We sell small linear stages to people who build lab and packing machines, and we need a 24 V gearmotor with its own lead screw and nut to drive them. A contract shop will build it complete, about 10,000 a year, ready to bolt on and plug in. I want it to cost us under $60. It has to push or pull 200 N all day (20 kg if somebody stands the stage upright) over 189 mm of nut travel. Free running should be 55 mm/s, and at least 40 at full load, on about 32 W. Our reversing bridge stands 9 A at a start. If the carriage jams at full voltage, nothing may break before the fuse blows.

The stage exists, so these are fixed. The gearhead sits behind a 2 mm bracket on two 10-32 screws 38.1 mm apart, round a 28.6 mm pilot hole. The screw's line runs 7.5 mm to one side of the pilot's centre, square to the line between those two screws, and the leads leave on the other side. The screw's far end is a 6 mm journal, 12 long, ending 230 mm in front of the gearhead's face in our bearing. The carriage keeps the nut from turning and takes it in a 16 mm hole, with three M3 screws on a 22.2 mm circle.

Behind the bracket you have 105 mm of length and 56 mm across. Keep the whole thing under 700 g. The leads must reach a three-way Mini-Universal MATE-N-LOK socket 350 mm away. Put four 6-32 holes on a 25.4 mm circle in the back, so we can add an encoder later. It's all indoors, but the gear grease has to stay inside.

**Design reasoning**

**What 200 N asks of the screw**

The screw is a rolled 3/8-8 stub Acme in stainless 303, with one start and a lead of 3.175 mm. At 55 mm/s it turns at about 1,040 rpm. With a greased nut of PTFE-filled acetal and a friction of 0.1, its efficiency is about 53%. So 200 N takes 200 × 0.003175 / (2π × 0.53) = 0.19 N m.

A ball screw would need little more than half that torque, but it would take a large share of the $60 and run back freely. The rolled screw and its nut come as a pair from a screw maker.

The nut has about 6.8 working turns of 28.7 mm² each, so its flanks bear 1.02 MPa at full load. At 0.39 m/s that is 0.40 MPa m/s, close to what the plastic bears dry (0.44), so the thread is greased.

**Why the motor doesn't drive the screw directly**

A brushed motor 40 mm across, with a core 24 mm in diameter and 26 mm long, gives about 0.043 N m continuously and turns at 6,200 rpm unloaded. There are two ways to do without gears, and both fail:

- **A finer thread.** 55 mm/s at 6,200 rpm needs a lead of 0.53 mm. On this diameter its efficiency is about 16%, so the thrust is only some 80 N.
- **A longer motor.** 0.2 N m from the same section needs a core of 26 × 0.2 / 0.043 = 121 mm. That alone exceeds the 105 mm available, and adds about 350 g of tube and magnets.

So the motor is geared down by 5.88. Its constant is 0.036 N m/A and its resistance 3 ohms. At 1.35 A, less 0.16 A of idle current, it gives 0.043 N m. Two meshes at an estimated 81% together make that 0.043 × 5.88 × 0.81 = 0.205 N m at the screw.

**Ending 7.5 mm off centre**

A planetary gearhead is coaxial, so the whole motor would move aside with the screw. It would reach 7.5 + 20 = 27.5 mm from the pilot's centre, which all but fills the 56 mm. One pair of gears on 7.5 mm centres has 30 teeth in all at module 0.5, which leaves the pinion with four. Two spur stages do it: 14 teeth drive 34 on 12 mm centres, and 19 drive 46 on 16.25 mm. The middle pair, the cluster, turns on a 3 mm pin between two of the housing's posts. The output gear clears the nearest post by 1.1 mm.

In a stall the screw sees 1.4 N m, which is 1.4 / 0.0115 = 122 N on the second mesh. On 3.75 mm of working face and a Lewis factor of 0.31 that gives about 210 MPa in the cluster's small gear. Hardened sintered steel takes that as an occasional load, but the hardening isn't in the model yet. The cluster and output gear are pressed and sintered, which gives teeth, hub and flatted bore in one stroke and serves the cost aim. The pinion is too small and too tightly pressed on for that, so it is hobbed from C45.

**Keeping a jam out of the teeth**

Stall torque turns into about 1,400 N along the screw. A plain thrust washer of 6 mm mean radius would absorb 200 × 0.1 × 0.006 = 0.12 N m at working load, over half the torque there is. A single-row 8 × 22 × 7 bearing has a static rating of about 1.4 kN and should see only half of it as thrust. The choice is a double-row angular contact bearing, 8 × 22 × 11, rated at 2.6 kN.

The thrust runs in a straight line both ways:

- **Push toward the motor:** the screw's shoulder, the root ring, the bearing, and a steel retainer held by three M3 screws.
- **Pull away from it:** an M3 end screw and washer, the output gear's hub, the bearing, and a lip in the front plate. To keep this stack closed, the end screw needs a preload of 1400 / 5.03 = 278 MPa.

The screw's 6.5 mm root, as a pin-ended column of 215 mm, buckles at about 3,600 N.

**Two plates and a sleeve**

A deep cast cup would need draft on a wall almost 29 mm high, and its seats would be cut at the bottom. Instead there are two zinc die castings with a steel sleeve 0.9 mm thick between them. Every seat is then cut from an open side. Three pairs of posts meet inside and alone set the length. The sleeve is pressed on the rear plate and has 0.15 mm of end play at the front, so it can't hold the posts apart. The face screws' heads lie below the mounting face.

**A motor that fits behind it**

The rear plate is also the motor's front bell. Two ferrite arcs are glued in a steel tube with a 2 mm wall. The core is 52 stamped sheets, each turned half a degree from the last. That makes 25.5 degrees in all, almost exactly one cogging step of seven slots and two poles (25.7).

The shaft runs in oil-filled bronze bushes, which cost less than ball bearings. The front one carries about 14.5 N on 4 × 6 mm, or 0.6 MPa, at 1.1 m/s. That is 0.66 MPa m/s, against about 1.8 for the material.

The winding may reach some 155 C at full load, an estimate. Wire, resin and slot paper are therefore class H, and the end insulators are PPS.

**Brushes and leads**

Brushes, springs and terminals sit in a moulded nylon cartridge, so they are fitted in the open rear bell. Each braid lies in a bow and can follow 2 mm of wear. The two leads lie side by side in a 2.7 mm channel, which squeezes their 3.2 mm by about a sixth and takes any pull. They leave through the tongue that closes the bell's notch, and run twisted for about 430 mm to the plug.

**Building and opening it**

Armature, rear end and output are built as separate groups. The armature and tube go on the rear plate, then the rear bell, and two through screws close the motor. Pinion, cluster and sleeve follow, and the gears are greased. The front plate, with screw, bearing and output gear already clamped in it, then closes the gearhead with three face screws. The nut runs on from the free tip and can be replaced there. The brushes are reached only by taking off the rear bell, which is a workshop job.

**Check against the brief**

- **200 N both ways:** to be tested. By calculation it takes 0.19 of 0.205 N m, but a nut friction of 0.12 instead of 0.1 would use up that margin. So would magnets 35 K warmer, as ferrite loses about 0.2% of its flux per kelvin, and the winding's heat makes that likely. The core must be longer to cover both, by an amount still to be worked out together with the turns, as a longer core alone would slow the motor. All-day heat and brush life need the same test.
- **Travel 189 mm:** met with M3 button heads on the nut, with 0.6 mm of thread left at the tip and 1 mm from the heads to the bracket. The nut's plain holes need those heads on the gearhead side, and even a button head is 1.65 mm high. With a nut 25.4 mm long the travel would be missed by about 1.7 mm at the same clearances, so this one is shorter by the head's height at its tip end, 23.75 mm. Its flanks stay under the 0.44 MPa m/s they bear dry.
- **Speed:** at full load about 47 mm/s with a cold winding and some 42 with a hot one, just over the 40 and on an estimated heat. Free running is 55.8 before the drag of gears and nut, which could take it just under 55. Both are to be tested; 57 turns a coil instead of 58 would add about 1 mm/s.
- **Supply:** without the brake, a start from rest draws 24 / 3 = 8 A, which meets the 9 A. The 24 × 1.35 = 32 W holds only if 1.35 A gives 200 N with hot magnets, which isn't shown. Reversing at full speed would draw about 16 A, so the stage must let the motor stop first. The label says so, but the buyer has yet to confirm it.
- **Jam:** by calculation nothing in the thrust path breaks at 1,400 N. In S355 the retainer would reach its yield stress there, so it is of 42CrMo4, heat-treated to a yield stress of 900 MPa, and comes to about 40% of that. The armature's inertia adds to the load in a sudden stop. By how much is still to be worked out, and with it the retainer's thickness, the end screw and the gear teeth. Until then a sudden jam counts as missed, and it is to be tested, the retainer above all. A hot winding, stalled at some 5 A, warms by about 13 K a second and passes 180 C in about 2 s. The fuse must blow sooner, and is still to be agreed with the buyer.
- **20 kg upright:** missed. The thrust is there, but the thread can run back and there is no brake. The brief names none on the stage, so the armature shaft must get a spring-applied brake that holds with the power off; its cost, its mass, its supply and its room, with 12.5 mm left for it, the encoder and the longer core, are to be worked out. The model below doesn't have the brake, the longer core or the gears' hardening yet, nor a retainer, end screw and teeth sized for a sudden stop, and can't be released without them.
- **Room:** met without the brake and the longer core, 92.5 mm long and 50.8 across.
- **Mass:** estimated at 530 g from the main groups and 605 g piece by piece. Both are under 700 without the brake and the longer core, and it is to be weighed with them.
- **Far bearing, carriage and plug:** met, with the sizes given. With a 0.4 mm radius under it, the nut's flange would seat only on a hole with a chamfer. The brief gives no chamfer, so the nut has a groove there instead, 0.4 mm deep.
- **Bracket:** met. The screws fit, and the boss is 28.5 mm across in the 28.6 mm pilot hole. A boss as wide as the hole would need clearance there, and a radius at its root would need a chamfer. The bracket is fixed, so the boss is slightly smaller, and a groove 0.3 mm deep runs round its root in the mounting face.
- **Leads:** met, about 430 mm.
- **Encoder:** the four holes are there, with 4 mm of thread. The shaft ends flush with the rear hub, so an encoder must read its end or the shaft must grow. The brake would cover the holes, so it must offer the same four, and the shaft's end, on its own back.
- **Grease:** shields and close spigots only, no rated seal; to be tested. If any gets out, the bearing needs rubber seals and the sleeve's joints a sealant.
- **$60:** not costed; pieces, assembly and brake must be priced at 10,000 a year before release. Sintered gears, bronze bushes, die castings and the rolled screw serve it.

There is no end stop: if a limit switch fails, the nut can run into the far bearing, and off the tip if that gives way. The stage's rail needs a solid stop, strong enough for a jam, that catches the carriage before the nut reaches the bearing. The rail is the buyer's, so the stop's place and fixing are still to be agreed with them.

design.py (build123d, millimetres) builds the pieces and their assembly, and ends with product, the parts list, where each made piece names the folder of its shop programs. Its other words: bodies: what moves as one, the first standing still; joins: how the copies of a body hold; joints: a tree, each at 0 in the pose drawn; flexible: thin and springy; couples: gears, screws, belts and cables; cables: drawn only; order: each copy with the way it comes from, and how far; show: about six seconds of the product at work; stands: false if it is held, hung or bolted down; mounted: what a wall, door or bench holds; part_of: the larger machine; carries: the load of its use; yearly: how many are made in a year; spec: the ratings, loads, sizes and flows of such a product; drives: what moves each axis; tools: tool points with their payload. Part 1 of 2:

FILE: design.py
"""24 V brushed gearmotor, 5.9 : 1, with a 3/8-8 stub Acme lead screw and a flanged nut."""
from functools import cache
from math import acos, atan2, cos, degrees, hypot, pi, radians, sin, tan

from build123d import *

# Each piece has its axis along z, and +x toward the lead exit. A name in _AT is a distance behind the gearhead's face.

GEARHEAD_D, ROLL = 50.8, 36

# ---- Threads: major diameter, pitch, tap drill
UNF_10_32 = (4.826, 0.794, 4.0)
UNC_6_32 = (3.505, 0.794, 2.7)
UNC_4_40 = (2.845, 0.635, 2.25)
M3 = (3, 0.5, 2.5)
M2_5 = (2.5, 0.45, 2.05)
SINK_ANGLE, DRILL_POINT = 82, 140

# ---- Gear train
MODULE, PRESSURE_ANGLE, THINNING = 0.5, 20, 0.04  # each tooth is thinned for backlash
PINION_TEETH, WHEEL_TEETH, SHIFT = 14, 34, 0.3  # first stage
CLUSTER_TEETH, OUTPUT_TEETH = 19, 46  # second stage
RATIO = WHEEL_TEETH / PINION_TEETH * OUTPUT_TEETH / CLUSTER_TEETH
OFFSET = 7.5  # the screw stands off the motor's axis, away from the lead exit
FIRST_CENTRES = MODULE * (PINION_TEETH + WHEEL_TEETH) / 2
SECOND_CENTRES = MODULE * (CLUSTER_TEETH + OUTPUT_TEETH) / 2
PIN_ANGLE = degrees(acos((SECOND_CENTRES**2 - FIRST_CENTRES**2 - OFFSET**2) / (2 * FIRST_CENTRES * OFFSET)))
PIN_XY = (FIRST_CENTRES * cos(radians(PIN_ANGLE)), FIRST_CENTRES * sin(radians(PIN_ANGLE)))
SCREW_XY = (-OFFSET, 0)
PINION_AT, PINION_W, PINION_BORE, PINION_PRESS = 23.8, 5, 3, 0.015
CLUSTER_AT, CLUSTER_PINION_W, WHEEL_W = 17.7, 6.5, 4
OUTPUT_W, OUTPUT_HUB_D, OUTPUT_HUB_L = 4, 11, 4.7
PIN_D, PIN_L, PIN_AT, PIN_PLAY = 3, 20, 12.5, 0.03
WASHER_D, WASHER_BORE, WASHER_T, END_PLAY = 7, 3.2, 0.5, 0.25

# ---- Gearhead housing
GEARHEAD_L, PLATE_T, PLATE_EDGE = 33.5, 2.3, 0.6
BOSS_D, BOSS_H, BOSS_EDGE, LIP_HOLE_D = 28.5, 1.6, 0.4, 10.2  # for the bracket's 28.6 mm pilot hole
BOSS_GROOVE_W, BOSS_GROOVE_H, BOSS_GROOVE_R = 0.6, 0.3, 0.2  # round the boss's root, so that the face seats on a hole without a chamfer
BOLT_CIRCLE = 38.1  # two 10-32 UNF mounting holes and three face screws
MOUNT_DEPTH, MOUNT_DRILL_DEPTH, MOUNT_BOSS_D, MOUNT_BOSS_TOP = 8, 9.6, 9.2, 12.5
SLEEVE_WALL, SLEEVE_SPIGOT_H, RIM_T, SLEEVE_SEAT_D, SLEEVE_SEAT_DEPTH = 0.9, 3, 1.2, 49.2, 3.3
SLEEVE_PRESS, SLEEVE_PLAY, SLEEVE_END_PLAY = 0.05, 0.1, 0.15  # pressed on the rear plate and free on the front one, so that the posts alone set the length
SLEEVE_L, SEAM = GEARHEAD_L - 2 * PLATE_T - SLEEVE_END_PLAY, 0.25
REAR_PLATE_AT = GEARHEAD_L - PLATE_T
POST_D, POSTS_MEET_AT, POST_THREAD, POST_DRILL_DEPTH = 7.8, 19, 8.3, 10
HUB_D, HUB_TOP, WEB_T, HUB_WEB_T, WEB_TOP = 26.8, 12.5, 2.7, 5.2, 11.5
PIN_BOSS_D, PIN_BOSS_REAR, PIN_SEAT_D, PIN_DRILL, REAMER_ROOM = 6.4, 1, 2.98, 2.8, 0.6
FACE_RECESS_D, FACE_RECESS_DEPTH, FACE_SINK_D, FACE_HEAD_D = 7.2, 0.5, 6.6, 6.4
FACE_SCREW_L, FACE_HOLE_D = 25.4, 3.8
DRAFT, SHORT_DRAFT, CORE_DRAFT, ROOT_R, LEAD_IN = 1.5, 4, 2.5, 0.5, 0.3

# ---- Output bearing: double row, angular contact, 30/8-2Z. C0 is 2.6 kN; the stall's 1,400 N and the gear's load count as 1.4 kN
BEARING_BORE, BEARING_D, BEARING_W, BEARING_PRESS = 8, 22, 11, 0.004  # on a k5 seat
INNER_RING_D, OUTER_RING_BORE, BEARING_AT = 12.2, 12.7, 2
RELIEF_D, RELIEF_DEPTH = 18.6, 0.3  # lip and retainer touch the outer ring only
BEARING_END_AT = BEARING_AT + BEARING_W
RETAINER_D, RETAINER_T, EAR_D, EAR_HOLE_D, EAR_CIRCLE, EAR_ANGLES = 25.4, 2.28, 8.4, 3.4, 28, (0, 132, 228)
RETAINER_NIP = 0.15  # the outer ring stands this proud of the bosses, so that the narrowest bearing is clamped too
EAR_BOSS_D, EAR_BOSS_TOP, EAR_THREAD, EAR_DRILL_DEPTH = 6.6, BEARING_END_AT - RETAINER_NIP, 6.5, 7.5
END_WASHER_D, END_WASHER_BORE, END_WASHER_T, END_SCREW_L = 9.5, 3.2, 1.5, 8  # clamp gear, inner ring and root ring to the shoulder
END_WASHER_AT = BEARING_END_AT + OUTPUT_HUB_L + OUTPUT_W
ROOT_RING_D, ROOT_RING_EDGE, ROOT_RING_AT = 9.8, 0.2, -2.2
RING_BORE, RING_MOUTH_D, RING_BORE_EDGE, RING_END_AT = 6, 8.2, 0.15, BEARING_END_AT - 0.3

# ---- Lead screw and nut: 3/8-8 stub Acme, ASME B1.8 modified form 1, right hand, one start
LEAD, FLANK_ANGLE, THREAD_D, THREAD_ROOT_D, GROOVE_TIP = 3.175, 29, 9.4, 6.5, 1.2
TIP_AT, JOURNAL_D, JOURNAL_L = -230, 5.99, 12  # g6, for the host's 6 mm bearing
THREAD_AT, THREAD_END_AT = TIP_AT + JOURNAL_L, ROOT_RING_AT - 0.2
COLLAR_D, SHOULDER_AT, TAIL_SEAT_D = 8, 0, 5.98  # the rolling blank stays plain behind the thread, and gives a full shoulder
TAIL_AT, FLAT_R, FLAT_AT = END_WASHER_AT - 0.4, 2.5, RING_END_AT  # the gear's seat ends short of the washer
CENTRE_D, CENTRE_THREAD, CENTRE_DRILL_DEPTH = 3.6, 7.4, 8.8  # a 60 degree centre hole, tapped M3
NUT_D, NUT_L, FLANGE_D, FLANGE_T = 15.9, 23.75, 28.6, 4.8
NUT_HOLE_D, NUT_CIRCLE, NUT_EDGE, NUT_TURN = 3.5, 22.2, 0.3, -6
NUT_RELIEF, NUT_SCREW_HEAD = 0.4, 1.65  # a groove under the flange, and the host's M3 button heads on it
NUT_BORE, NUT_ROOT_D, NUT_GROOVE_TIP = 7.2, 10.1, 1.15
NUT_PITCHES = 29  # whole turns of thread between the journal and the nut

# ---- Motor housing
MOTOR_D, TUBE_L, BELL_L, BELL_EDGE = 40, 46, 12, 0.6
BELL_AT = GEARHEAD_L + TUBE_L
REAR_AT = BELL_AT + BELL_L
TUBE_BORE, SEAT_D, SEAT_DEPTH = 36, 38, 2
SPIGOT_D, SPIGOT_BORE, SPIGOT_H = 37.95, 34.8, 1.7
KEYWAY_W, KEYWAY_R, KEY_W, KEY_R, KEY_H = 3, 18.8, 2.8, 18.55, 3.5  # clocks the magnets to the brushes
NOTCH_W, NOTCH_L = 22, 8
REAR_CIRCLE, REAR_THREAD, REAR_DRILL_DEPTH = 25.4, 4, 5.25  # four blind 6-32 UNC holes
PEG_D, PEG_H, REAR_HUB_D, REAR_HUB_H = 5.2, 2.5, 12.7, 1  # a peg closes each of them, and locates the brush cartridge
TIE_R, TIE_L, TIE_HEAD_D, TIE_SINK_D, TIE_HOLE_D = 14.9, 57.15, 5.2, 5.8, 3.1  # through screws
TIE_BOSS_D, TIE_BOSS_H = 5.9, 6
BUSH_SEAT_D, BUSH_L, BUSH_FLANGE_D, BUSH_FLANGE_T, BUSH_HUB_D, BUSH_PRESS = 8, 4, 12, 2, 12.4, 0.03  # ISO 2795, s7 in H7
BUSH_RECESS_D, BUSH_SEAT_H = 12.5, NOTCH_L + REAR_HUB_H  # the rear bush's flange is sunk in the bell's floor
MAGNET_ARC, MAGNET_L, AIR_GAP, GLUE_GAP = 130, 32, 0.4, 0.08
LABEL_L, LABEL_W, LABEL_T, LABEL_R, LABEL_AT = 30, 40, 0.1, 1.5, 48.5

# ---- Armature
SHAFT_D, RUNNING_PLAY, PRESS = 4, 0.03, 0.03
SHIM_D, SHIM_T, ARMATURE_PLAY = 10, 0.5, 0.3  # a washer is as wide as the commutator, and parks the brushes until that arrives
SLOTS, CORE_D, LAMINATIONS, LAMINATION_T, SKEW = 7, 24, 52, 0.5, 0.5  # skew in degrees a sheet
TOOTH_W, TOOTH_FROM, TOOTH_TO, SLOT_MOUTH, SLOT_LIP_R, SLOT_CORNER = 2.5, 4.6, 10.5, 1.6, 10.95, 0.4
INSULATOR_T, INSULATOR_L, INSULATOR_HUB_D, INSULATOR_D = 1, 7.5, 6.2, 23.6
NIB_W, NIB_H, NIB_PLAY = 1.2, 0.7, 0.1  # keys the commutator to the insulator, and so times it to the slots
LINER_T, LINER_PLAY, COIL_INSET = 0.18, 0.06, 0.3
HEAD_L, HEAD_D, TAIL_D = 5.8, 21.6, 1  # end turns and coil ends
COMMUTATOR_D, COMMUTATOR_HUB_D, BAR_GAP, BAR_MARGIN, HOOK_R, HOOK_W, HOOK_L = 10, 7.6, 0.5, 0.5, 6.6, 1.4, 1.6
CORE_L = LAMINATIONS * LAMINATION_T
INSULATOR_AT = GEARHEAD_L + BUSH_FLANGE_T + SHIM_T
CORE_AT = INSULATOR_AT + INSULATOR_L
COMMUTATOR_AT = CORE_AT + CORE_L + INSULATOR_L
FLOOR_AT = BELL_AT + NOTCH_L
REAR_SHIM_AT = BELL_AT + BUSH_SEAT_H - BUSH_FLANGE_T - ARMATURE_PLAY - SHIM_T
COMMUTATOR_L = REAR_SHIM_AT - COMMUTATOR_AT
KNURL_AT, KNURL_END_AT, SHAFT_END_AT = INSULATOR_AT + 0.5, REAR_SHIM_AT - 0.5, REAR_AT + REAR_HUB_H

# ---- Brush cartridge: heights are above the bell's floor
CARTRIDGE_D, CARTRIDGE_T, CARTRIDGE_BORE, COVER_T, PLASTIC_DRAFT = 33, 1.5, 12.4, 1.2, 0.6
HOOD_D, PEG_PLAY, CARTRIDGE_CIRCLE, CARTRIDGE_HOLE_D = 7.2, 0.1, 20.4, 2.9  # four hoods on the bell's pegs, and two screws
COVER_BORE, MOULD_PLAY = 14.4, 0.2  # the cover clears the commutator's hooks
TONGUE_W, TONGUE_R, EXIT_W, EXIT_H = 21.7, 19.9, 3.5, 5.4
GRIP_W, GRIP_FROM, GRIP_T = 2.6, 15.2, 1.4  # two ribs squeeze the leads by a sixth and take their pull
GRIP_BED_H = 4.6  # a bridge between the ribs keeps the leads side by side under the cover
CARTRIDGE_H = NOTCH_L - MOULD_PLAY
COVER_H, BARB_H = CARTRIDGE_H - COVER_T, CARTRIDGE_H + MOULD_PLAY
BRUSH_W, BRUSH_T, BRUSH_H, BRUSH_PLAY, BRUSH_WEAR = 3, 4, 2.5, 0.1, 2
GUIDE_T, GUIDE_FROM, GUIDE_STEP, GUIDE_TO = 1.3, 6.3, 7.9, 12.4
SPRING_XY, SPRING_WIRE, SPRING_R, SPRING_PITCH, SPRING_TURNS = (-8.5, 10), 0.4, 1.9, 0.42, 4
ARM_ANGLE, ARM_L, LEG_L, SPRING_FREE = 20, 9.6, 5.2, -60  # coiled 60 degrees short, so that it presses the brush with 0.6 N
SPRING_POST_D, SPRING_COLLAR_D, STOP_D = 2.8, 5, 1.6
SPRING_WINDING = 360 * SPRING_TURNS - 90 + ARM_ANGLE
SPRING_RISE = SPRING_PITCH * SPRING_WINDING / 360
SPRING_H = BRUSH_H + BRUSH_T / 2
HOOD_H = SPRING_H - (SPRING_RISE + SPRING_WIRE) / 2
SNAP_ANGLES, SNAP_R, SNAP_ARM_T, SNAP_ARM_W, BARB = (68, 180, 292), 15.1, 1, 3.4, 0.45
TERMINAL_W, TERMINAL_T, TERMINAL_R, TERMINAL_EYE, TERMINAL_RIB_H = 4, 0.46, 0.4, 1.2, 1

# ---- Leads and plug: Mini-Universal MATE-N-LOK, three ways at 4.14 mm
WIRE_D, TWIST, BRAID_D = 1.6, 18, 0.7
BRAID_BOW = 45  # degrees at each end: the braid lies slack, and follows the brush as it wears
WAY_PITCH, PLUG_W, PLUG_T, PLUG_L, SILO_W, SILO_L = 4.14, 14, 5.6, 14, 3.6, 9.6
WAY_W, CONTACT_D, CONTACT_L, CONTACT_AT, LATCH_NOSE_W = 3.3, 2.3, 16, 7, 2.4
PLUG_PLACE = Location((84.5, 21, 52), (-15, 3, -93))
# The pair's way round the motor: angle from the exit, radius, distance behind the face
LOOPS = [(3.5, 23.3, 82.1), (18, 26.3, 82.2), (38, 26.3, 83), (55, 26, 84.5), (75, 25.6, 85), (96, 24.6, 84.5), (120, 23.5, 83.5), (150, 22.2, 81),
         (190, 22.4, 79), (238, 25.4, 77.5), (267, 26, 80), (305, 23.3, 85), (345, 22.4, 86.5), (397, 22, 88.5), (435, 22, 89),
         (470, 22, 88), (510, 22, 86), (560, 23.5, 84), (600, 27.5, 83), (634, 27, 85.5), (674, 26.4, 86.5), (715, 26, 87),
         (752, 25.8, 88), (790, 25.8, 89.5), (820, 24.4, 91.5), (846, 22.5, 92), (878, 22.5, 93), (905, 25.5, 94), (930, 32, 91)]

UP = (Align.CENTER, Align.CENTER, Align.MIN)
POST_XY = [(p.position.X, p.position.Y) for p in PolarLocations(BOLT_CIRCLE / 2, 3)]
MOUNT_XY = [(0, BOLT_CIRCLE / 2), (0, -BOLT_CIRCLE / 2)]
TIE_XY = [(0, TIE_R), (0, -TIE_R)]
REAR_XY = [(p.position.X, p.position.Y) for p in PolarLocations(REAR_CIRCLE / 2, 4, 45)]
CARTRIDGE_XY = [(CARTRIDGE_CIRCLE / 2, 0), (-CARTRIDGE_CIRCLE / 2, 0)]
TERMINAL_XY = REAR_XY[0]


# ---------------------------------------------------------------- sketches and tools that several pieces share
def slope(height, angle):
    return abs(height) * tan(radians(angle))


def section(points, rounds=None):
    """Half of a round piece's section from (radius, z) corners; rounds gives a radius for a corner's number."""
    with BuildSketch(Plane.XZ) as half:
        Polygon(*points, align=None)
        for corner, radius in (rounds or {}).items():
            fillet(half.vertices().sort_by_distance((*points[corner], 0))[0], radius)
    return half.sketch


def ring_section(bore, d, length, edge):
    """A ring with all four edges chamfered."""
    a, b = bore / 2, d / 2
    return section([(a + edge, 0), (b - edge, 0), (b, edge), (b, length - edge), (b - edge, length), (a + edge, length), (a, length - edge), (a, edge)])


def pillar(d, root, tip, draft=DRAFT):
    """A drafted boss or core pin, d across at its root."""
    with BuildPart() as cone:
        revolve(section([(0, root), (d / 2, root), (d / 2 - slope(tip - root, draft), tip), (0, tip)]), Axis.Z)
    return cone.part


def boss(d, root, tip, draft=DRAFT):
    """A cast boss, with a fillet where it leaves the wall."""
    r, foot, way = d / 2, d / 2 + ROOT_R + 0.1, 1 if tip > root else -1
    toe, sunk = root - way * 0.05, root - way * 0.2
    with BuildPart() as cone:
        revolve(section([(0, sunk), (foot, sunk), (foot, toe), (r, toe), (r - slope(tip - root, draft), tip), (0, tip)], {3: ROOT_R}), Axis.Z)
    return cone.part


def blind_hole(mouth, way, d, depth, drill, drill_depth):
    """A tapped or reamed hole with a chamfered mouth and the drill's point; way is +1 or -1 along z."""
    point = slope(drill / 2, 90 - DRILL_POINT / 2)
    steps = [(0, 0), (d / 2 + LEAD_IN, 0), (d / 2, LEAD_IN), (d / 2, depth), (drill / 2, depth), (drill / 2, drill_depth), (0, drill_depth + point)]
    with BuildPart() as hole:
        revolve(section([(r, mouth + way * z) for r, z in steps]), Axis.Z)
    return hole.part


def through_hole(d, start, end, sink_d, angle=90):
    """A hole that is countersunk at its start."""
    way = 1 if end > start else -1
    with BuildPart() as hole:
        revolve(section([(0, start), (sink_d / 2, start), (d / 2, start + way * sink_depth(sink_d, d, angle)), (d / 2, end), (0, end)]), Axis.Z)
    return hole.part


def sink_depth(mouth_d, d, angle=SINK_ANGLE):
    return (mouth_d - d) / 2 / tan(radians(angle / 2))


def polar(r, angle):
    return (r * cos(radians(angle)), r * sin(radians(angle)))


def teeth(count, shift=0):
    """Involute teeth, each flank in two arcs, with round roots; the first tooth points along +x."""
    pitch_r = MODULE * count / 2
    base_r = pitch_r * cos(radians(PRESSURE_ANGLE))
    tip_r, root_r = pitch_r + MODULE * (1 + shift), pitch_r - MODULE * (1.25 - shift)
    thickness = MODULE * (pi / 2 + 2 * shift * tan(radians(PRESSURE_ANGLE))) - THINNING

    def half_angle(r):
        rolled = [tan(a) - a for a in (radians(PRESSURE_ANGLE), acos(min(base_r / r, 1)))]
        return degrees(thickness / 2 / pitch_r + rolled[0] - rolled[1])

    foot_r = root_r + 0.3 * MODULE
    radii = [foot_r + (tip_r - foot_r) * k / 4 for k in range(5)]
    with BuildLine() as tooth:
        for side in (-1, 1):
            flank = [polar(r, side * half_angle(r)) for r in radii]
            ThreePointArc(*flank[:3])
            ThreePointArc(*flank[2:])
        ThreePointArc(polar(tip_r, -half_angle(tip_r)), (tip_r, 0), polar(tip_r, half_angle(tip_r)))
        ThreePointArc(polar(foot_r, half_angle(foot_r)), polar(root_r, 180 / count), polar(foot_r, 360 / count - half_angle(foot_r)))
    with BuildSketch() as outline:
        with BuildLine():
            add([edge.rotate(Axis.Z, 360 * k / count) for k in range(count) for edge in tooth.edges()])
        make_face()
    return outline.sketch


def thread_turn(tip_r, mouth_r, tip_w):
    """One turn of an Acme groove, which starts on +x at z = 0."""
    mouth_w = tip_w + 2 * slope(mouth_r - tip_r, FLANK_ANGLE / 2)
    with BuildPart() as turn:
        groove = section([(tip_r, -tip_w / 2), (mouth_r, -mouth_w / 2), (mouth_r, mouth_w / 2), (tip_r, tip_w / 2)])
        with BuildLine() as path:
            Helix(LEAD, LEAD, tip_r)
        sweep(groove, path.line, is_frenet=True)
    return turn.part


def key(root):
    """The tongue on a bell's spigot that enters the tube's keyway; it rises along +z."""
    with BuildPart() as tongue:
        with BuildSketch(Plane.XY.offset(root)):
            with Locations((-(KEY_R + SPIGOT_BORE / 2) / 2, 0)):
                Rectangle(KEY_R - SPIGOT_BORE / 2 - 0.1, KEY_W)
        extrude(amount=KEY_H - SPIGOT_H, taper=SHORT_DRAFT / 2)
    return tongue.part


# ---------------------------------------------------------------- gearhead
FRONT_SPIGOT_D, REAR_SPIGOT_D = SLEEVE_SEAT_D - SLEEVE_PLAY, SLEEVE_SEAT_D + SLEEVE_PRESS
EAR_XY = [polar(EAR_CIRCLE / 2, angle) for angle in EAR_ANGLES]
EAR_BOSS_XY = [(SCREW_XY[0] + x, SCREW_XY[1] + y) for x, y in EAR_XY]
FRONT_PIN_BOSS_AT = CLUSTER_AT - END_PLAY - WASHER_T
REAR_WASHER_AT = CLUSTER_AT + CLUSTER_PINION_W + WHEEL_W + END_PLAY
REAR_PIN_BOSS_AT = REAR_WASHER_AT + WASHER_T
FRONT_PIN_DEPTH, REAR_PIN_DEPTH = FRONT_PIN_BOSS_AT - PIN_AT + 0.5, PIN_AT + PIN_L - REAR_PIN_BOSS_AT


def sleeve_spigot(d, seat, way, stock):
    """Corners of the rim that centres the sleeve, from its outer root to its inner root. The lead-in is cast, and the flank is machined."""
    r, top, lean = d / 2, seat + way * SLEEVE_SPIGOT_H, slope(SLEEVE_SPIGOT_H, DRAFT) if stock else 0
    return [(r + stock + lean, seat), (r + stock, top - way * (LEAD_IN + stock)), (r - LEAD_IN, top), (r - RIM_T, top), (r - RIM_T - slope(SLEEVE_SPIGOT_H, SHORT_DRAFT), seat)]


def motor_spigot(stock):
    """Corners of the rim that centres the tube, from its outer root to its inner top. The lead-in is cast, and the flank is machined."""
    r, lean = SPIGOT_D / 2 + stock, slope(SPIGOT_H, DRAFT) if stock else 0
    return [(r + lean, 0), (r, SPIGOT_H - LEAD_IN - stock), (SPIGOT_D / 2 - LEAD_IN, SPIGOT_H), (SPIGOT_BORE / 2, SPIGOT_H)]


def post_webs(seat, way):
    """Short webs that fill the wedge between each post and the sleeve's rim"""
    rim = FRONT_SPIGOT_D / 2 - RIM_T / 2
    with BuildPart() as webs:
        with BuildSketch(Plane.XY.offset(seat)):
            with PolarLocations((BOLT_CIRCLE / 2 + rim) / 2, len(POST_XY)):
                Rectangle(rim - BOLT_CIRCLE / 2, HUB_WEB_T)
        extrude(amount=way * (SLEEVE_SPIGOT_H - ROOT_R), taper=DRAFT)
    return webs.part


@cache
def front_plate_blank(stock=0):
    """Face, pilot boss, bearing hub, posts and bosses, without holes. z = 0 is the mounting face; stock is left on the spigot, the posts and the retainer's bosses."""
    r, boss_r = GEARHEAD_D / 2, BOSS_D / 2
    with BuildPart() as plate:
        revolve(section([(0, -BOSS_H), (boss_r - slope(BOSS_H, SHORT_DRAFT), -BOSS_H), (boss_r + slope(BOSS_GROOVE_H, SHORT_DRAFT), BOSS_GROOVE_H),
                         (boss_r + BOSS_GROOVE_W - 0.2, BOSS_GROOVE_H), (boss_r + BOSS_GROOVE_W, 0), (r - slope(PLATE_T, CORE_DRAFT), 0), (r, PLATE_T),
                         *sleeve_spigot(FRONT_SPIGOT_D, PLATE_T, 1, stock), (0, PLATE_T)], {1: BOSS_EDGE, 2: BOSS_GROOVE_R, 5: PLATE_EDGE, -2: ROOT_R}), Axis.Z)
        with Locations(SCREW_XY):
            add(boss(HUB_D, PLATE_T, HUB_TOP))
        with Locations(EAR_BOSS_XY):
            add(boss(EAR_BOSS_D, PLATE_T, EAR_BOSS_TOP + stock))
        with Locations(PIN_XY):
            add(boss(PIN_BOSS_D, PLATE_T, FRONT_PIN_BOSS_AT))
        with Locations(POST_XY):
            add(boss(POST_D, PLATE_T, POSTS_MEET_AT + stock))
        with Locations(MOUNT_XY):
            add(boss(MOUNT_BOSS_D, PLATE_T, MOUNT_BOSS_TOP))
        add(post_webs(PLATE_T, 1))
        # Webs tie the bosses to each other; the hub's are wide enough to fill the wedges beside it
        hub_webs = [(SCREW_XY, xy, HUB_WEB_T) for xy in (PIN_XY, *POST_XY[1:])]
        for a, b, t in (*hub_webs, (PIN_XY, MOUNT_XY[0], WEB_T), (MOUNT_XY[0], POST_XY[1], WEB_T), (MOUNT_XY[1], POST_XY[2], WEB_T)):
            with BuildSketch(Plane.XY.offset(PLATE_T)):
                with Locations(((a[0] + b[0]) / 2, (a[1] + b[1]) / 2)):
                    Rectangle(hypot(b[0] - a[0], b[1] - a[1]), t, rotation=degrees(atan2(b[1] - a[1], b[0] - a[0])))
            extrude(amount=WEB_TOP - PLATE_T, taper=DRAFT)
    return plate.part


@cache
def make_front_plate():
    with BuildPart() as plate:
        add(front_plate_blank())
        # H7 seat for the bearing, between a lip and the retainer
        seat, lip, relief, mouth = BEARING_D / 2, LIP_HOLE_D / 2, RELIEF_D / 2, HUB_TOP - LEAD_IN
        with BuildPart(mode=Mode.PRIVATE) as bore:
            revolve(section([(0, -BOSS_H), (lip + LEAD_IN, -BOSS_H), (lip, LEAD_IN - BOSS_H), (lip, BEARING_AT - RELIEF_DEPTH), (relief, BEARING_AT - RELIEF_DEPTH),
                             (relief, BEARING_AT), (seat, BEARING_AT), (seat, mouth), (seat + EAR_BOSS_TOP - mouth, EAR_BOSS_TOP), (0, EAR_BOSS_TOP)]), Axis.Z)
        with Locations(SCREW_XY):
            add(bore.part, mode=Mode.SUBTRACT)
        with Locations(EAR_BOSS_XY):  # M3
            add(blind_hole(EAR_BOSS_TOP, -1, M3[0], EAR_THREAD, M3[2], EAR_DRILL_DEPTH), mode=Mode.SUBTRACT)
        with Locations(PIN_XY):  # the cluster pin slips in here, and clocks the two plates
            add(blind_hole(FRONT_PIN_BOSS_AT, -1, PIN_D + PIN_PLAY, FRONT_PIN_DEPTH, PIN_DRILL, FRONT_PIN_DEPTH + REAMER_ROOM), mode=Mode.SUBTRACT)
        with Locations(MOUNT_XY):  # 10-32 UNF
            add(blind_hole(0, 1, UNF_10_32[0], MOUNT_DEPTH, UNF_10_32[2], MOUNT_DRILL_DEPTH), mode=Mode.SUBTRACT)
        with Locations(POST_XY):
            Cylinder(FACE_RECESS_D / 2, FACE_RECESS_DEPTH, align=UP, mode=Mode.SUBTRACT)
            add(through_hole(FACE_HOLE_D, FACE_RECESS_DEPTH, POSTS_MEET_AT, FACE_SINK_D, SINK_ANGLE), mode=Mode.SUBTRACT)
    return plate.part


@cache
def rear_plate_blank(stock=0):
    """The gearhead's rear plate and the motor's front bell in one. z = 0 bears on the sleeve; stock is left on both spigots and the posts."""
    r, top, hub = GEARHEAD_D / 2, PLATE_T + SPIGOT_H, PLATE_T - BUSH_L
    with BuildPart() as plate:
        revolve(section([(0, hub), (BUSH_HUB_D / 2 - slope(hub, SHORT_DRAFT), hub), (BUSH_HUB_D / 2, 0), *reversed(sleeve_spigot(REAR_SPIGOT_D, 0, -1, stock)), (r, 0),
                         (r - slope(PLATE_T, CORE_DRAFT), PLATE_T), *[(x, PLATE_T + z) for x, z in motor_spigot(stock)],
                         (SPIGOT_BORE / 2 - slope(SPIGOT_H, SHORT_DRAFT), PLATE_T), (0, PLATE_T)], {2: ROOT_R, 3: ROOT_R, 9: PLATE_EDGE, -2: ROOT_R}), Axis.Z)
        add(key(top))
        with Locations(POST_XY):
            add(boss(POST_D - 0.2, 0, POSTS_MEET_AT - REAR_PLATE_AT - stock))
        add(post_webs(0, -1))
        with Locations(PIN_XY):
            add(boss(PIN_BOSS_D, 0, REAR_PIN_BOSS_AT - REAR_PLATE_AT, CORE_DRAFT))
            add(boss(PIN_BOSS_D, PLATE_T, PLATE_T + PIN_BOSS_REAR, CORE_DRAFT))
        with Locations(TIE_XY):
            add(boss(TIE_BOSS_D, PLATE_T, PLATE_T + TIE_BOSS_H))
    return plate.part


@cache
def make_rear_plate():
    with BuildPart() as plate:
        add(rear_plate_blank())
        add(through_hole(BUSH_SEAT_D, PLATE_T, PLATE_T - BUSH_L, BUSH_SEAT_D + 2 * LEAD_IN), mode=Mode.SUBTRACT)
        with Locations(PIN_XY):  # the cluster pin is pressed to the end of the reamed hole
            add(blind_hole(REAR_PIN_BOSS_AT - REAR_PLATE_AT, 1, PIN_SEAT_D, REAR_PIN_DEPTH, PIN_DRILL, REAR_PIN_DEPTH + REAMER_ROOM), mode=Mode.SUBTRACT)
        with Locations(POST_XY):  # 6-32 UNC
            add(blind_hole(POSTS_MEET_AT - REAR_PLATE_AT, 1, UNC_6_32[0], POST_THREAD, UNC_6_32[2], POST_DRILL_DEPTH), mode=Mode.SUBTRACT)
        with Locations(TIE_XY):  # 4-40 UNC
            add(through_hole(UNC_4_40[0], PLATE_T + TIE_BOSS_H, 0, UNC_4_40[0] + 2 * LEAD_IN), mode=Mode.SUBTRACT)
    return plate.part


def make_gear_sleeve():
    """Both ends are bored alike, so that it goes on either way round."""
    r, seat, bore = GEARHEAD_D / 2, SLEEVE_SEAT_D / 2, GEARHEAD_D / 2 - SLEEVE_WALL
    end = [(bore, SLEEVE_SEAT_DEPTH + seat - bore), (seat, SLEEVE_SEAT_DEPTH), (seat, SEAM), (seat + SEAM, 0), (r - SEAM, 0), (r, SEAM)]
    with BuildPart() as sleeve:
        revolve(section(end + [(x, SLEEVE_L - z) for x, z in reversed(end)]), Axis.Z)
    return sleeve.part


def make_pinion():
    with BuildPart() as gear:
        extrude(teeth(PINION_TEETH, SHIFT), PINION_W)
        Cylinder(PINION_BORE / 2, PINION_W, align=UP, mode=Mode.SUBTRACT)
    return gear.part


def make_cluster_gear():
    with BuildPart() as gear:
        extrude(teeth(CLUSTER_TEETH), CLUSTER_PINION_W)
        extrude(teeth(WHEEL_TEETH, -SHIFT).moved(Pos(Z=CLUSTER_PINION_W)), WHEEL_W)
        Cylinder((PIN_D + PIN_PLAY) / 2, CLUSTER_PINION_W + WHEEL_W, align=UP, mode=Mode.SUBTRACT)
    return gear.part


def flatted_bore():
    """The output gear's bore, which slips over the screw's flat."""
    with BuildSketch() as bore:
        Circle(RING_BORE / 2 + 0.03)
        split(bisect_by=Plane.YZ.offset(FLAT_R + 0.04), keep=Keep.BOTTOM)
    return bore.sketch


def make_output_gear():
    with BuildPart() as gear:
        Cylinder(OUTPUT_HUB_D / 2, OUTPUT_HUB_L, align=UP)
        extrude(teeth(OUTPUT_TEETH).moved(Pos(Z=OUTPUT_HUB_L)), OUTPUT_W)
        extrude(flatted_bore(), OUTPUT_HUB_L + OUTPUT_W, mode=Mode.SUBTRACT)
    return gear.part


@cache
def retainer_outline():
    """A ring with three ears."""
    with BuildSketch() as outline:
        Circle(RETAINER_D / 2)
        with Locations(EAR_XY):
            Circle(EAR_D / 2)
        fillet([corner for corner in outline.vertices() if abs(hypot(corner.X, corner.Y) - RETAINER_D / 2) < 0.01], RETAINER_T)
    return outline.sketch


def make_bearing_retainer():
    """Clamps the outer ring to the lip, and takes the screw's inward thrust"""
    with BuildPart() as retainer:
        extrude(retainer_outline(), RETAINER_T)
        Cylinder(RELIEF_D / 2, RETAINER_T, align=UP, mode=Mode.SUBTRACT)
        with Locations(EAR_XY):
            Cylinder(EAR_HOLE_D / 2, RETAINER_T, align=UP, mode=Mode.SUBTRACT)
    return retainer.part


def make_end_washer():
    with BuildPart() as washer:
        Cylinder(END_WASHER_D / 2, END_WASHER_T, align=UP)
        Cylinder(END_WASHER_BORE / 2, END_WASHER_T, align=UP, mode=Mode.SUBTRACT)
    return washer.part


def make_root_ring():
    """z = 0 lies in the gearhead's face. The mouth covers the screw's collar, whose shoulder bears on its floor; the sleeve behind carries the bearing."""
    bore, mouth, r, seat, edge = RING_BORE / 2, RING_MOUTH_D / 2, ROOT_RING_D / 2, (BEARING_BORE + BEARING_PRESS) / 2, ROOT_RING_EDGE
    with BuildPart() as ring:
        revolve(section([(mouth + edge, ROOT_RING_AT), (r - edge, ROOT_RING_AT), (r, ROOT_RING_AT + edge), (r, BEARING_AT), (seat, BEARING_AT), (seat, RING_END_AT - LEAD_IN),
                         (seat - LEAD_IN, RING_END_AT), (bore, RING_END_AT), (bore, SHOULDER_AT + RING_BORE_EDGE), (bore + RING_BORE_EDGE, SHOULDER_AT),
                         (mouth, SHOULDER_AT), (mouth, ROOT_RING_AT + edge)]), Axis.Z)
    return ring.part


# ---------------------------------------------------------------- lead screw and nut, from a screw maker
@cache
def make_lead_screw():
    """z = 0 lies in the gearhead's face."""
    journal, crest, collar, seat, edge = JOURNAL_D / 2, THREAD_D / 2, COLLAR_D / 2, TAIL_SEAT_D / 2, LEAD_IN
    with BuildPart(mode=Mode.PRIVATE) as tail:
        revolve(section([(0, THREAD_END_AT), (collar, THREAD_END_AT), (collar, SHOULDER_AT), (seat, SHOULDER_AT), (seat, TAIL_AT - edge),
                         (seat - edge, TAIL_AT), (CENTRE_D / 2, TAIL_AT), (0, TAIL_AT - sink_depth(CENTRE_D, 0, 60))]), Axis.Z)
        add(blind_hole(TAIL_AT + LEAD_IN, -1, M3[0], CENTRE_THREAD + LEAD_IN, M3[2], CENTRE_DRILL_DEPTH + LEAD_IN), mode=Mode.SUBTRACT)
        with Locations((FLAT_R, 0, FLAT_AT)):  # drives the output gear
            Box(RING_BORE, RING_BORE, TAIL_AT - FLAT_AT, align=(Align.MIN, Align.CENTER, Align.MIN), mode=Mode.SUBTRACT)
    with BuildPart() as screw:
        revolve(section([(0, TIP_AT), (journal - edge, TIP_AT), (journal, TIP_AT + edge), (journal, THREAD_AT), (crest - edge, THREAD_AT),
                         (crest, THREAD_AT + edge), (crest, THREAD_END_AT - edge), (crest - edge, THREAD_END_AT), (0, THREAD_END_AT)]), Axis.Z)
        with Locations([(0, 0, THREAD_AT + k * LEAD) for k in range(-1, round((THREAD_END_AT - THREAD_AT) / LEAD) + 1)]):
            add(thread_turn(THREAD_ROOT_D / 2, crest + 0.2, GROOVE_TIP), mode=Mode.SUBTRACT)
        add(tail.part)
    return screw.part


@cache
def make_nut():
    """The flange is toward the gearhead; the host's carriage bolts to its three holes."""
    body, flange, bore, mouth, edge = NUT_D / 2, FLANGE_D / 2, NUT_BORE / 2, NUT_ROOT_D / 2 + LEAD_IN, NUT_EDGE
    under = NUT_L - FLANGE_T
    with BuildPart() as nut:
        revolve(section([(mouth, 0), (body - edge, 0), (body, edge), (body, under - 3 * NUT_RELIEF), (body - NUT_RELIEF, under - 2 * NUT_RELIEF),
                         (body - NUT_RELIEF, under), (flange - edge, under), (flange, under + edge), (flange, NUT_L - edge),
                         (flange - edge, NUT_L), (mouth, NUT_L), (bore, NUT_L - mouth + bore), (bore, mouth - bore)], {5: NUT_RELIEF}), Axis.Z)
        with PolarLocations(NUT_CIRCLE / 2, 3):
            Cylinder(NUT_HOLE_D / 2, NUT_L, align=UP, mode=Mode.SUBTRACT)
        with Locations([(0, 0, (k + 0.5) * LEAD) for k in range(-2, round(NUT_L / LEAD) + 1)]):
            add(thread_turn(NUT_ROOT_D / 2, bore - 0.2, NUT_GROOVE_TIP), mode=Mode.SUBTRACT)
    return nut.part


# ---------------------------------------------------------------- motor housing
def make_motor_tube():
    r, seat, bore = MOTOR_D / 2, SEAT_D / 2, TUBE_BORE / 2
    end = [(bore, SEAT_DEPTH), (seat, SEAT_DEPTH), (seat, SEAM), (seat + SEAM, 0), (r - SEAM, 0), (r, SEAM)]
    with BuildPart() as tube:
        revolve(section(end + [(x, TUBE_L - z) for x, z in reversed(end)]), Axis.Z)
        with Locations((KEYWAY_R / 2, 0)):  # lies under a pole, where the wall carries least flux
            Box(KEYWAY_R, KEYWAY_W, TUBE_L, align=UP, mode=Mode.SUBTRACT)
    return tube.part


def notch():
    """The rear bell's opening for the cartridge's tongue."""
    with BuildPart() as gap:
        with BuildSketch(Plane.XY.offset(NOTCH_L)):
            with Locations((MOTOR_D / 2 - 2, 0)):
                Rectangle(12, NOTCH_W)
        extrude(amount=-NOTCH_L - KEY_H, taper=-DRAFT)
    return gap.part


def peg():
    with BuildPart() as stub:
        add(pillar(PEG_D, NOTCH_L, NOTCH_L - PEG_H, SHORT_DRAFT))
        chamfer(stub.edges().filter_by(GeomType.CIRCLE).sort_by(Axis.Z)[0], LEAD_IN)
    return stub.part


@cache
def rear_bell_blank(stock=0):
    """z = 0 bears on the tube; stock is left on the spigot."""
    r, recess, hub, top = MOTOR_D / 2, BUSH_RECESS_D / 2, REAR_HUB_D / 2, BELL_L + REAR_HUB_H
    with BuildPart() as bell:
        revolve(section([(0, BUSH_SEAT_H), (recess, BUSH_SEAT_H), (recess + slope(REAR_HUB_H, SHORT_DRAFT), NOTCH_L), (SPIGOT_BORE / 2 - slope(NOTCH_L + SPIGOT_H, 2), NOTCH_L),
                         *[(x, -z) for x, z in reversed(motor_spigot(stock))], (r, 0), (r - slope(BELL_L, 0.9), BELL_L),
                         (hub, BELL_L), (hub - slope(REAR_HUB_H, SHORT_DRAFT), top), (0, top)], {3: ROOT_R, -4: BELL_EDGE, -2: LEAD_IN}), Axis.Z)
        add(key(SPIGOT_H), rotation=(180, 0, 0))
        add(notch(), mode=Mode.SUBTRACT)
        with Locations(REAR_XY):
            add(peg())
    return bell.part


@cache
def make_rear_bell():
    with BuildPart() as bell:
        add(rear_bell_blank())
        add(through_hole(BUSH_SEAT_D, BUSH_SEAT_H, BELL_L + REAR_HUB_H, BUSH_SEAT_D + 2 * LEAD_IN), mode=Mode.SUBTRACT)
        with Locations(TIE_XY):
            add(through_hole(TIE_HOLE_D, BELL_L, NOTCH_L, TIE_SINK_D, SINK_ANGLE), mode=Mode.SUBTRACT)
        with Locations(REAR_XY):  # 6-32 UNC, for an encoder; a screw that is too long bottoms in the zinc
            add(blind_hole(BELL_L, -1, UNC_6_32[0], REAR_THREAD, UNC_6_32[2], REAR_DRILL_DEPTH), mode=Mode.SUBTRACT)
        with Locations(CARTRIDGE_XY):  # M2.5, closed by the cartridge's screws
            add(through_hole(M2_5[0], NOTCH_L, BELL_L, M2_5[0] + 2 * LEAD_IN), mode=Mode.SUBTRACT)
    return bell.part


def make_bush():
    """z = 0 is under the flange, which takes the armature's end thrust. Its bore is sold oversize, and closes to H7 on the press's mandrel, as drawn."""
    bore, seat, flange = SHAFT_D / 2, (BUSH_SEAT_D + BUSH_PRESS) / 2, BUSH_FLANGE_D / 2
    with BuildPart() as bush:
        revolve(section([(bore, -BUSH_L), (seat - LEAD_IN, -BUSH_L), (seat, LEAD_IN - BUSH_L), (seat, 0), (flange, 0), (flange, BUSH_FLANGE_T),
                         (bore + LEAD_IN, BUSH_FLANGE_T), (bore, BUSH_FLANGE_T - LEAD_IN)]), Axis.Z)
    return bush.part


def make_magnet():
    inner, outer, edge = CORE_D / 2 + AIR_GAP, TUBE_BORE / 2 - GLUE_GAP, 0.5
    with BuildPart() as magnet:
        revolve(ring_section(2 * inner, 2 * outer, MAGNET_L, edge).rotate(Axis.Z, -MAGNET_ARC / 2), Axis.Z, MAGNET_ARC)
    return magnet.part


def make_label():
    r = MOTOR_D / 2
    arc = degrees(LABEL_W / r)
    with BuildPart() as label:
        revolve(section([(r, 0), (r + LABEL_T, 0), (r + LABEL_T, LABEL_L), (r, LABEL_L)]).rotate(Axis.Z, -arc / 2), Axis.Z, arc)
        fillet(label.edges().sort_by(SortBy.LENGTH)[:4], LABEL_R)
    return label.part


# ---------------------------------------------------------------- armature
def slot_corners(inset=0):
    """The two corners of a slot along one of its two teeth, on the +y side; the slot opens toward +x."""
    wall = TOOTH_W / 2 + inset
    side = [Vector(along, -wall).rotate(Axis.Z, 180 / SLOTS) for along in (TOOTH_FROM + inset, TOOTH_TO - inset)]
    return [(p.X, p.Y) for p in side]


def slot_outline():
    """A slot with its mouth, as (x, y, corner radius)."""
    side = [(*p, SLOT_CORNER) for p in slot_corners()] + [(SLOT_LIP_R, SLOT_MOUTH / 2, SLOT_CORNER), (CORE_D / 2 + 0.8, SLOT_MOUTH / 2, 0)]
    return [(x, -y, r) for x, y, r in side] + side[::-1]


@cache
def star(d):
    """The outline of a lamination or an end insulator."""
    with BuildSketch() as slot:
        Polygon(*[p[:2] for p in slot_outline()], align=None)
        fillet(slot.vertices().filter_by_position(Axis.X, 0, CORE_D / 2), SLOT_CORNER)
    with BuildSketch() as sheet:
        Circle(d / 2)
        with PolarLocations(0, SLOTS):
            add(slot.sketch, mode=Mode.SUBTRACT)
        Circle(SHAFT_D / 2, mode=Mode.SUBTRACT)
    return sheet.sketch


def make_lamination():
    with BuildPart() as lamination:
        extrude(star(CORE_D), LAMINATION_T)
    return lamination.part


def nib(root, play=0):
    """The key that stands in front of the commutator, or with play its notch."""
    with BuildPart() as block:
        with Locations((SHAFT_D / 2 + 0.1 - 5 * play, 0, root)):
            Box(1 + 10 * play, NIB_W + play, NIB_H + play, align=(Align.MIN, Align.CENTER, Align.MAX))
    return block.part


def make_end_insulator():
    with BuildPart() as insulator:
        extrude(star(INSULATOR_D), INSULATOR_T)
        add(pillar(INSULATOR_HUB_D + 0.2, INSULATOR_T, INSULATOR_L, PLASTIC_DRAFT))
        add(through_hole(SHAFT_D, 0, INSULATOR_L, SHAFT_D + 2 * LEAD_IN), mode=Mode.SUBTRACT)
        add(nib(INSULATOR_L, NIB_PLAY), mode=Mode.SUBTRACT)
    return insulator.part


def make_armature_shaft():
    """z = 0 lies in the gearhead's face. The pinion's seat and the long middle are knurled, and ground over the crests."""
    seat, journal, knurl = (PINION_BORE + PINION_PRESS) / 2, (SHAFT_D - RUNNING_PLAY) / 2, (SHAFT_D + PRESS) / 2
    shoulder, edge = PINION_AT + PINION_W, LEAD_IN
    with BuildPart() as shaft:
        revolve(section([(0, PINION_AT), (seat - edge, PINION_AT), (seat, PINION_AT + edge), (seat, shoulder), (journal - edge, shoulder),
                         (journal, shoulder + edge), (journal, KNURL_AT), (knurl, KNURL_AT), (knurl, KNURL_END_AT), (journal, KNURL_END_AT),
                         (journal, SHAFT_END_AT - edge), (journal - edge, SHAFT_END_AT), (0, SHAFT_END_AT)]), Axis.Z)
    return shaft.part


CORE_SKEW = SKEW * (LAMINATIONS - 1)


def along_slot(outline):
    """An outline drawn through a slot: straight in the two insulators, and skewed with the sheets. z = 0 is the core's front."""
    half, face = LAMINATION_T / 2, outline.face()
    with BuildPart() as run:
        extrude(face.moved(Pos(Z=-INSULATOR_T)), INSULATOR_T + half, dir=(0, 0, 1))
        add(Solid.extrude_linear_with_rotation(face.moved(Pos(Z=half)), (0, 0, half), (0, 0, CORE_L - LAMINATION_T), CORE_SKEW))
        extrude(face.moved(Pos(Z=CORE_L - half) * Rot(Z=CORE_SKEW)), INSULATOR_T + half, dir=(0, 0, 1))
    return run.part


def make_slot_liner():
    """Aramid paper, folded to the slot and open at its mouth"""
    with BuildSketch() as slot:
        Polygon(*[p[:2] for p in slot_outline() if p[2]], align=None)
        fillet(slot.vertices().sort_by(Axis.X)[:4], SLOT_CORNER)
    with BuildSketch() as paper:
        offset(slot.sketch, -LINER_PLAY)
        offset(slot.sketch, -LINER_PLAY - LINER_T, mode=Mode.SUBTRACT)
        with Locations((SLOT_LIP_R, 0)):
            Rectangle(2, SLOT_MOUTH + 0.2, mode=Mode.SUBTRACT)
    return along_slot(paper.sketch)


def commutator_hook():
    """The folded end of a bar, under which the wire is fused."""
    root, fold = COMMUTATOR_HUB_D / 2 + 0.5, COMMUTATOR_D / 2 + TAIL_D
    with BuildPart() as hook:
        corners = [(root, 0), (HOOK_R, 0), (HOOK_R, HOOK_L), (fold, HOOK_L), (fold, HOOK_R - fold), (root, HOOK_R - fold)]
        extrude(section([(x, BAR_MARGIN + z) for x, z in corners]), HOOK_W / 2, both=True)
    return hook.part


def make_winding():
    """Seven coils from one wire: the skewed slot bundles, the end turns, and a loop to each bar. z = 0 is the core's front."""
    # 58 turns a coil in 0.28 mWb give 0.036 N m/A and, with the brushes, 3 ohms: 6,200 rpm unloaded and 8 A stalled at 24 V.
    # At the rated 1.35 A it runs at about 155 C, within the 180 C of its wire, resin and liners.
    reach, side = INSULATOR_T, slot_corners(COIL_INSET)
    with BuildSketch() as bundle:
        Polygon(*[(x, -y) for x, y in side], (TOOTH_TO - COIL_INSET / 2, 0), *side[::-1], align=None)
    inner, outer = INSULATOR_HUB_D / 2 + 0.15, HEAD_D / 2
    with BuildPart() as winding:
        with PolarLocations(0, SLOTS):
            add(along_slot(bundle.sketch))
        for face, way in ((-reach, -1), (CORE_L + reach, 1)):
            crown = face + way * HEAD_L
            revolve(section([(inner, face), (outer, face), (outer, crown), (inner, crown)], {2: 4, 3: 1}), Axis.Z)
        with BuildSketch(Plane.XY.offset(CORE_L + reach)):
            with PolarLocations(COMMUTATOR_D / 2 + TAIL_D / 2, SLOTS):
                SlotOverall(HOOK_W + 2 * TAIL_D, TAIL_D, rotation=90)
        extrude(amount=INSULATOR_L - reach + BAR_MARGIN + HOOK_L - 0.1)
        with Locations((0, 0, CORE_L + INSULATOR_L)):
            with PolarLocations(0, SLOTS):
                add(commutator_hook(), mode=Mode.SUBTRACT)
    return winding.part


def make_commutator_hub():
    """Phenolic bears half the press that steel does."""
    bore, hub, collar = (SHAFT_D + PRESS / 2) / 2, COMMUTATOR_HUB_D / 2, COMMUTATOR_D / 2 - 0.6
    with BuildPart() as body:
        revolve(section([(bore, 0), (collar, 0), (collar, BAR_MARGIN), (hub, BAR_MARGIN), (hub, COMMUTATOR_L), (bore, COMMUTATOR_L)]), Axis.Z)
        add(nib(0), rotation=(0, 0, CORE_SKEW))
    return body.part


def make_commutator_bar():
    hub, r, end = COMMUTATOR_HUB_D / 2, COMMUTATOR_D / 2, COMMUTATOR_L - BAR_MARGIN
    arc = 360 / SLOTS - degrees(BAR_GAP / r)
    with BuildPart() as bar:
        revolve(section([(hub, BAR_MARGIN), (r, BAR_MARGIN), (r, end - LEAD_IN), (r - LEAD_IN, end), (hub, end)]).rotate(Axis.Z, -arc / 2), Axis.Z, arc)
        add(commutator_hook())
    return bar.part


# ---------------------------------------------------------------- brush cartridge
ARM_ROOT = (SPRING_XY[0] + SPRING_R * sin(radians(ARM_ANGLE)), SPRING_XY[1] - SPRING_R * cos(radians(ARM_ANGLE)))
STOP_XY = (SPRING_XY[0] + SPRING_R + (SPRING_WIRE + STOP_D) / 2, SPRING_XY[1] - LEG_L + 1)
TONGUE_IN_R = TONGUE_R - CARTRIDGE_T


def both_sides(point):
    return [point, (point[0], -point[1])]


def tongue_outline(r, width):
    with BuildSketch() as tongue:
        Circle(r)
        Rectangle(r, width, align=(Align.MIN, Align.CENTER), mode=Mode.INTERSECT)
    return tongue.sketch

def cartridge_outline(tongue_r, tongue_w, bore):
    """The disc with its tongue, the commutator's hole and room for the through screws."""
    with BuildSketch() as disc:
        Circle(CARTRIDGE_D / 2)
        add(tongue_outline(tongue_r, tongue_w))
        Circle(bore / 2, mode=Mode.SUBTRACT)
        with Locations(both_sides((0, TIE_R + 2))):
            SlotCenterToCenter(4, TIE_HOLE_D + 0.5, rotation=90, mode=Mode.SUBTRACT)
    return disc.sketch


def snap_places(r):
    return [Rot(Z=angle) * Pos(r, 0) for angle in SNAP_ANGLES]


def snap_windows():
    """Openings in the floor, through which the mould forms the barbs."""
    with BuildPart() as windows:
        with Locations(snap_places(SNAP_R - 0.6)):
            Box(1.2, SNAP_ARM_W, BARB_H, align=UP)
    return windows.part


def hood_cores():
    """The hollows that take the bell's pegs."""
    with BuildPart() as cores:
        with Locations(REAR_XY):
            add(pillar(PEG_D + 2 * PEG_PLAY, 0, PEG_H + PEG_PLAY, SHORT_DRAFT))
    return cores.part


@cache
def make_cartridge_base():
    """z = 0 lies on the bell's floor, where four pegs centre and clock it and two screws clamp it. The tongue closes the bell's notch."""
    floor, slot, draft = Plane.XY.offset(CARTRIDGE_T), BRUSH_W / 2 + BRUSH_PLAY, PLASTIC_DRAFT
    tx, ty = TERMINAL_XY
    with BuildPart() as base:
        extrude(cartridge_outline(TONGUE_R, TONGUE_W, CARTRIDGE_BORE), CARTRIDGE_T)
        add(snap_windows(), mode=Mode.SUBTRACT)
        with Locations(CARTRIDGE_XY):
            Cylinder(CARTRIDGE_HOLE_D / 2, CARTRIDGE_T, align=UP, mode=Mode.SUBTRACT)
        with Locations(REAR_XY):  # two hoods carry the springs, and two the terminals
            add(pillar(HOOD_D, CARTRIDGE_T, HOOD_H, 2))
        add(hood_cores(), mode=Mode.SUBTRACT)
        # Outer wall of the tongue, with the slot for the leads
        with BuildSketch(floor):
            add(tongue_outline(TONGUE_R, TONGUE_W))
            Circle(TONGUE_IN_R, mode=Mode.SUBTRACT)
        extrude(amount=CARTRIDGE_H - CARTRIDGE_T, taper=draft)
        with BuildSketch(floor):  # the leads' grip
            with Locations(both_sides((GRIP_FROM, (GRIP_W + GRIP_T) / 2))):
                Rectangle(TONGUE_IN_R + 0.3 - GRIP_FROM, GRIP_T, align=(Align.MIN, Align.CENTER))
        extrude(amount=COVER_H - CARTRIDGE_T, taper=draft)
        with BuildSketch(floor):  # the grip's bridge
            with Locations((GRIP_FROM, 0)):
                Rectangle(GRIP_T, GRIP_W + GRIP_T, align=(Align.MIN, Align.CENTER))
        extrude(amount=GRIP_BED_H - CARTRIDGE_T, taper=draft)
        with BuildSketch(Plane.XY.offset(EXIT_H - WIRE_D / 2 - 0.3)):
            with Locations((TONGUE_R, 0)):
                Rectangle(2 * CARTRIDGE_T + 0.4, EXIT_W)
        extrude(amount=NOTCH_L, taper=-draft, mode=Mode.SUBTRACT)
        # Brush guides: the walls step down for the spring's arm and for the braid
        walls = [(0, 2 * slot + GUIDE_T, GUIDE_TO - 0.1, BRUSH_H - BRUSH_PLAY), (-slot - GUIDE_T / 2, GUIDE_T, GUIDE_TO, HOOD_H - 0.2), (slot + GUIDE_T / 2, GUIDE_T, GUIDE_TO, SPRING_H + 0.3),
                 (-slot - GUIDE_T / 2, GUIDE_T, GUIDE_STEP, COVER_H), (slot + GUIDE_T / 2, GUIDE_T, GUIDE_STEP, COVER_H)]
        for x, width, end, top in walls:
            with BuildSketch(floor):
                with Locations(both_sides((x, (GUIDE_FROM + end) / 2))):
                    Rectangle(width, end - GUIDE_FROM)
            extrude(amount=top - CARTRIDGE_T, taper=draft)
        # Spring posts, which also locate the cover, and stops for the springs' legs
        with Locations(both_sides(SPRING_XY)):
            add(pillar(SPRING_POST_D, HOOD_H, CARTRIDGE_H, draft))
        with Locations(both_sides(STOP_XY)):
            add(pillar(STOP_D + 0.06, CARTRIDGE_T, COVER_H, draft))
        # Staggered ribs that hold the terminals upright
        beside, beyond = TERMINAL_T / 2 + 0.55, TERMINAL_W / 2 + 0.55 + MOULD_PLAY / 2
        for side in (1, -1):
            with BuildSketch(Plane.XY.offset(HOOD_H)):
                with Locations((tx - beside, side * ty)):
                    Rectangle(1.1, 1.2)
                for end in (1, -1):
                    with Locations((tx + beside - 0.6, side * ty + end * beyond)):
                        Rectangle(2.3, 1.1)
                    with Locations((tx + beside, side * ty + end * (beyond - 0.9))):
                        Rectangle(1.1, 1)
            extrude(amount=TERMINAL_RIB_H, taper=draft)
        # Three snap arms, with a lead-in of 30 degrees on each barb
        tip = BARB_H + 1.3
        arm = section([(SNAP_R, CARTRIDGE_T), (SNAP_R + SNAP_ARM_T + 0.08, CARTRIDGE_T), (SNAP_R + SNAP_ARM_T - 0.05, tip), (SNAP_R + 0.1, tip),
                       (SNAP_R - BARB, BARB_H + 0.35), (SNAP_R - BARB, BARB_H), (SNAP_R, BARB_H)])
        for angle in SNAP_ANGLES:
            extrude(arm.rotate(Axis.Z, angle), SNAP_ARM_W / 2 - 0.2, both=True)
    return base.part


@cache
def make_cartridge_cover():
    with BuildPart() as cover:
        with BuildSketch():
            add(cartridge_outline(TONGUE_IN_R - MOULD_PLAY, TONGUE_W - 0.4, COVER_BORE))
            with Locations((TONGUE_IN_R, 0)):  # closes the leads' slot
                Rectangle(2 * CARTRIDGE_T - 0.3, EXIT_W - MOULD_PLAY)
            with Locations(snap_places(SNAP_R + 0.95)):
                Rectangle(2, SNAP_ARM_W + 0.2, mode=Mode.SUBTRACT)
        extrude(amount=COVER_T)
        with Locations(both_sides(SPRING_XY)):  # collars keep the springs on their seats
            collar = SPRING_H + (SPRING_RISE + SPRING_WIRE) / 2 + MOULD_PLAY - COVER_H
            add(pillar(SPRING_COLLAR_D, 0, collar, 2))
            add(pillar(SPRING_POST_D + MOULD_PLAY, collar, COVER_T, PLASTIC_DRAFT), mode=Mode.SUBTRACT)
    return cover.part


def brush_back(x):
    """Where the spring's arm lies on the brush's slanted back."""
    return ARM_ROOT[1] + (x - ARM_ROOT[0]) * tan(radians(ARM_ANGLE)) - SPRING_WIRE / 2 / cos(radians(ARM_ANGLE))


def make_brush():
    """The face is curved to the commutator, with a lead-in at both edges."""
    half, r, end = BRUSH_W / 2, COMMUTATOR_D / 2, BRUSH_T / 2
    with BuildPart() as brush:
        with BuildSketch():
            Polygon((-half, 0), (half, 0), (half, brush_back(half)), (-half, brush_back(-half)), align=None)
        extrude(amount=end, both=True)
        revolve(section([(0, -end), (r + LEAD_IN, -end), (r, LEAD_IN - end), (r, end - LEAD_IN), (r + LEAD_IN, end), (0, end)]), Axis.Z, mode=Mode.SUBTRACT)
    return brush.part


def make_brush_spring():
    """A torsion spring about z, drawn as fitted: the leg lies on its stop and the arm on the brush."""
    with BuildPart() as spring:
        with BuildLine() as path:
            coil = Helix(SPRING_PITCH, SPRING_RISE, SPRING_R, center=(0, 0, -SPRING_RISE / 2))
            Line(coil @ 0 - Vector(0, LEG_L), coil @ 0)
            Line(coil @ 1, coil @ 1 + Vector(*polar(ARM_L, ARM_ANGLE)))
        with BuildSketch(Plane(coil @ 0 - Vector(0, LEG_L), z_dir=(0, 1, 0))):
            Circle(SPRING_WIRE / 2)
        sweep(path=path.line)
    return spring.part


TERMINAL_H = COVER_H - HOOD_H - MOULD_PLAY
TERMINAL_EYE_H = TERMINAL_H - 1.3


def make_terminal():
    """A flat solder tag: the braid is soldered to one face and the lead to the other."""
    with BuildPart() as tag:
        with BuildSketch():
            RectangleRounded(TERMINAL_W, TERMINAL_H, TERMINAL_R, align=(Align.CENTER, Align.MIN))
            with Locations((0, TERMINAL_EYE_H)):
                Circle(TERMINAL_EYE / 2, mode=Mode.SUBTRACT)
        extrude(amount=TERMINAL_T / 2, both=True)
    return tag.part
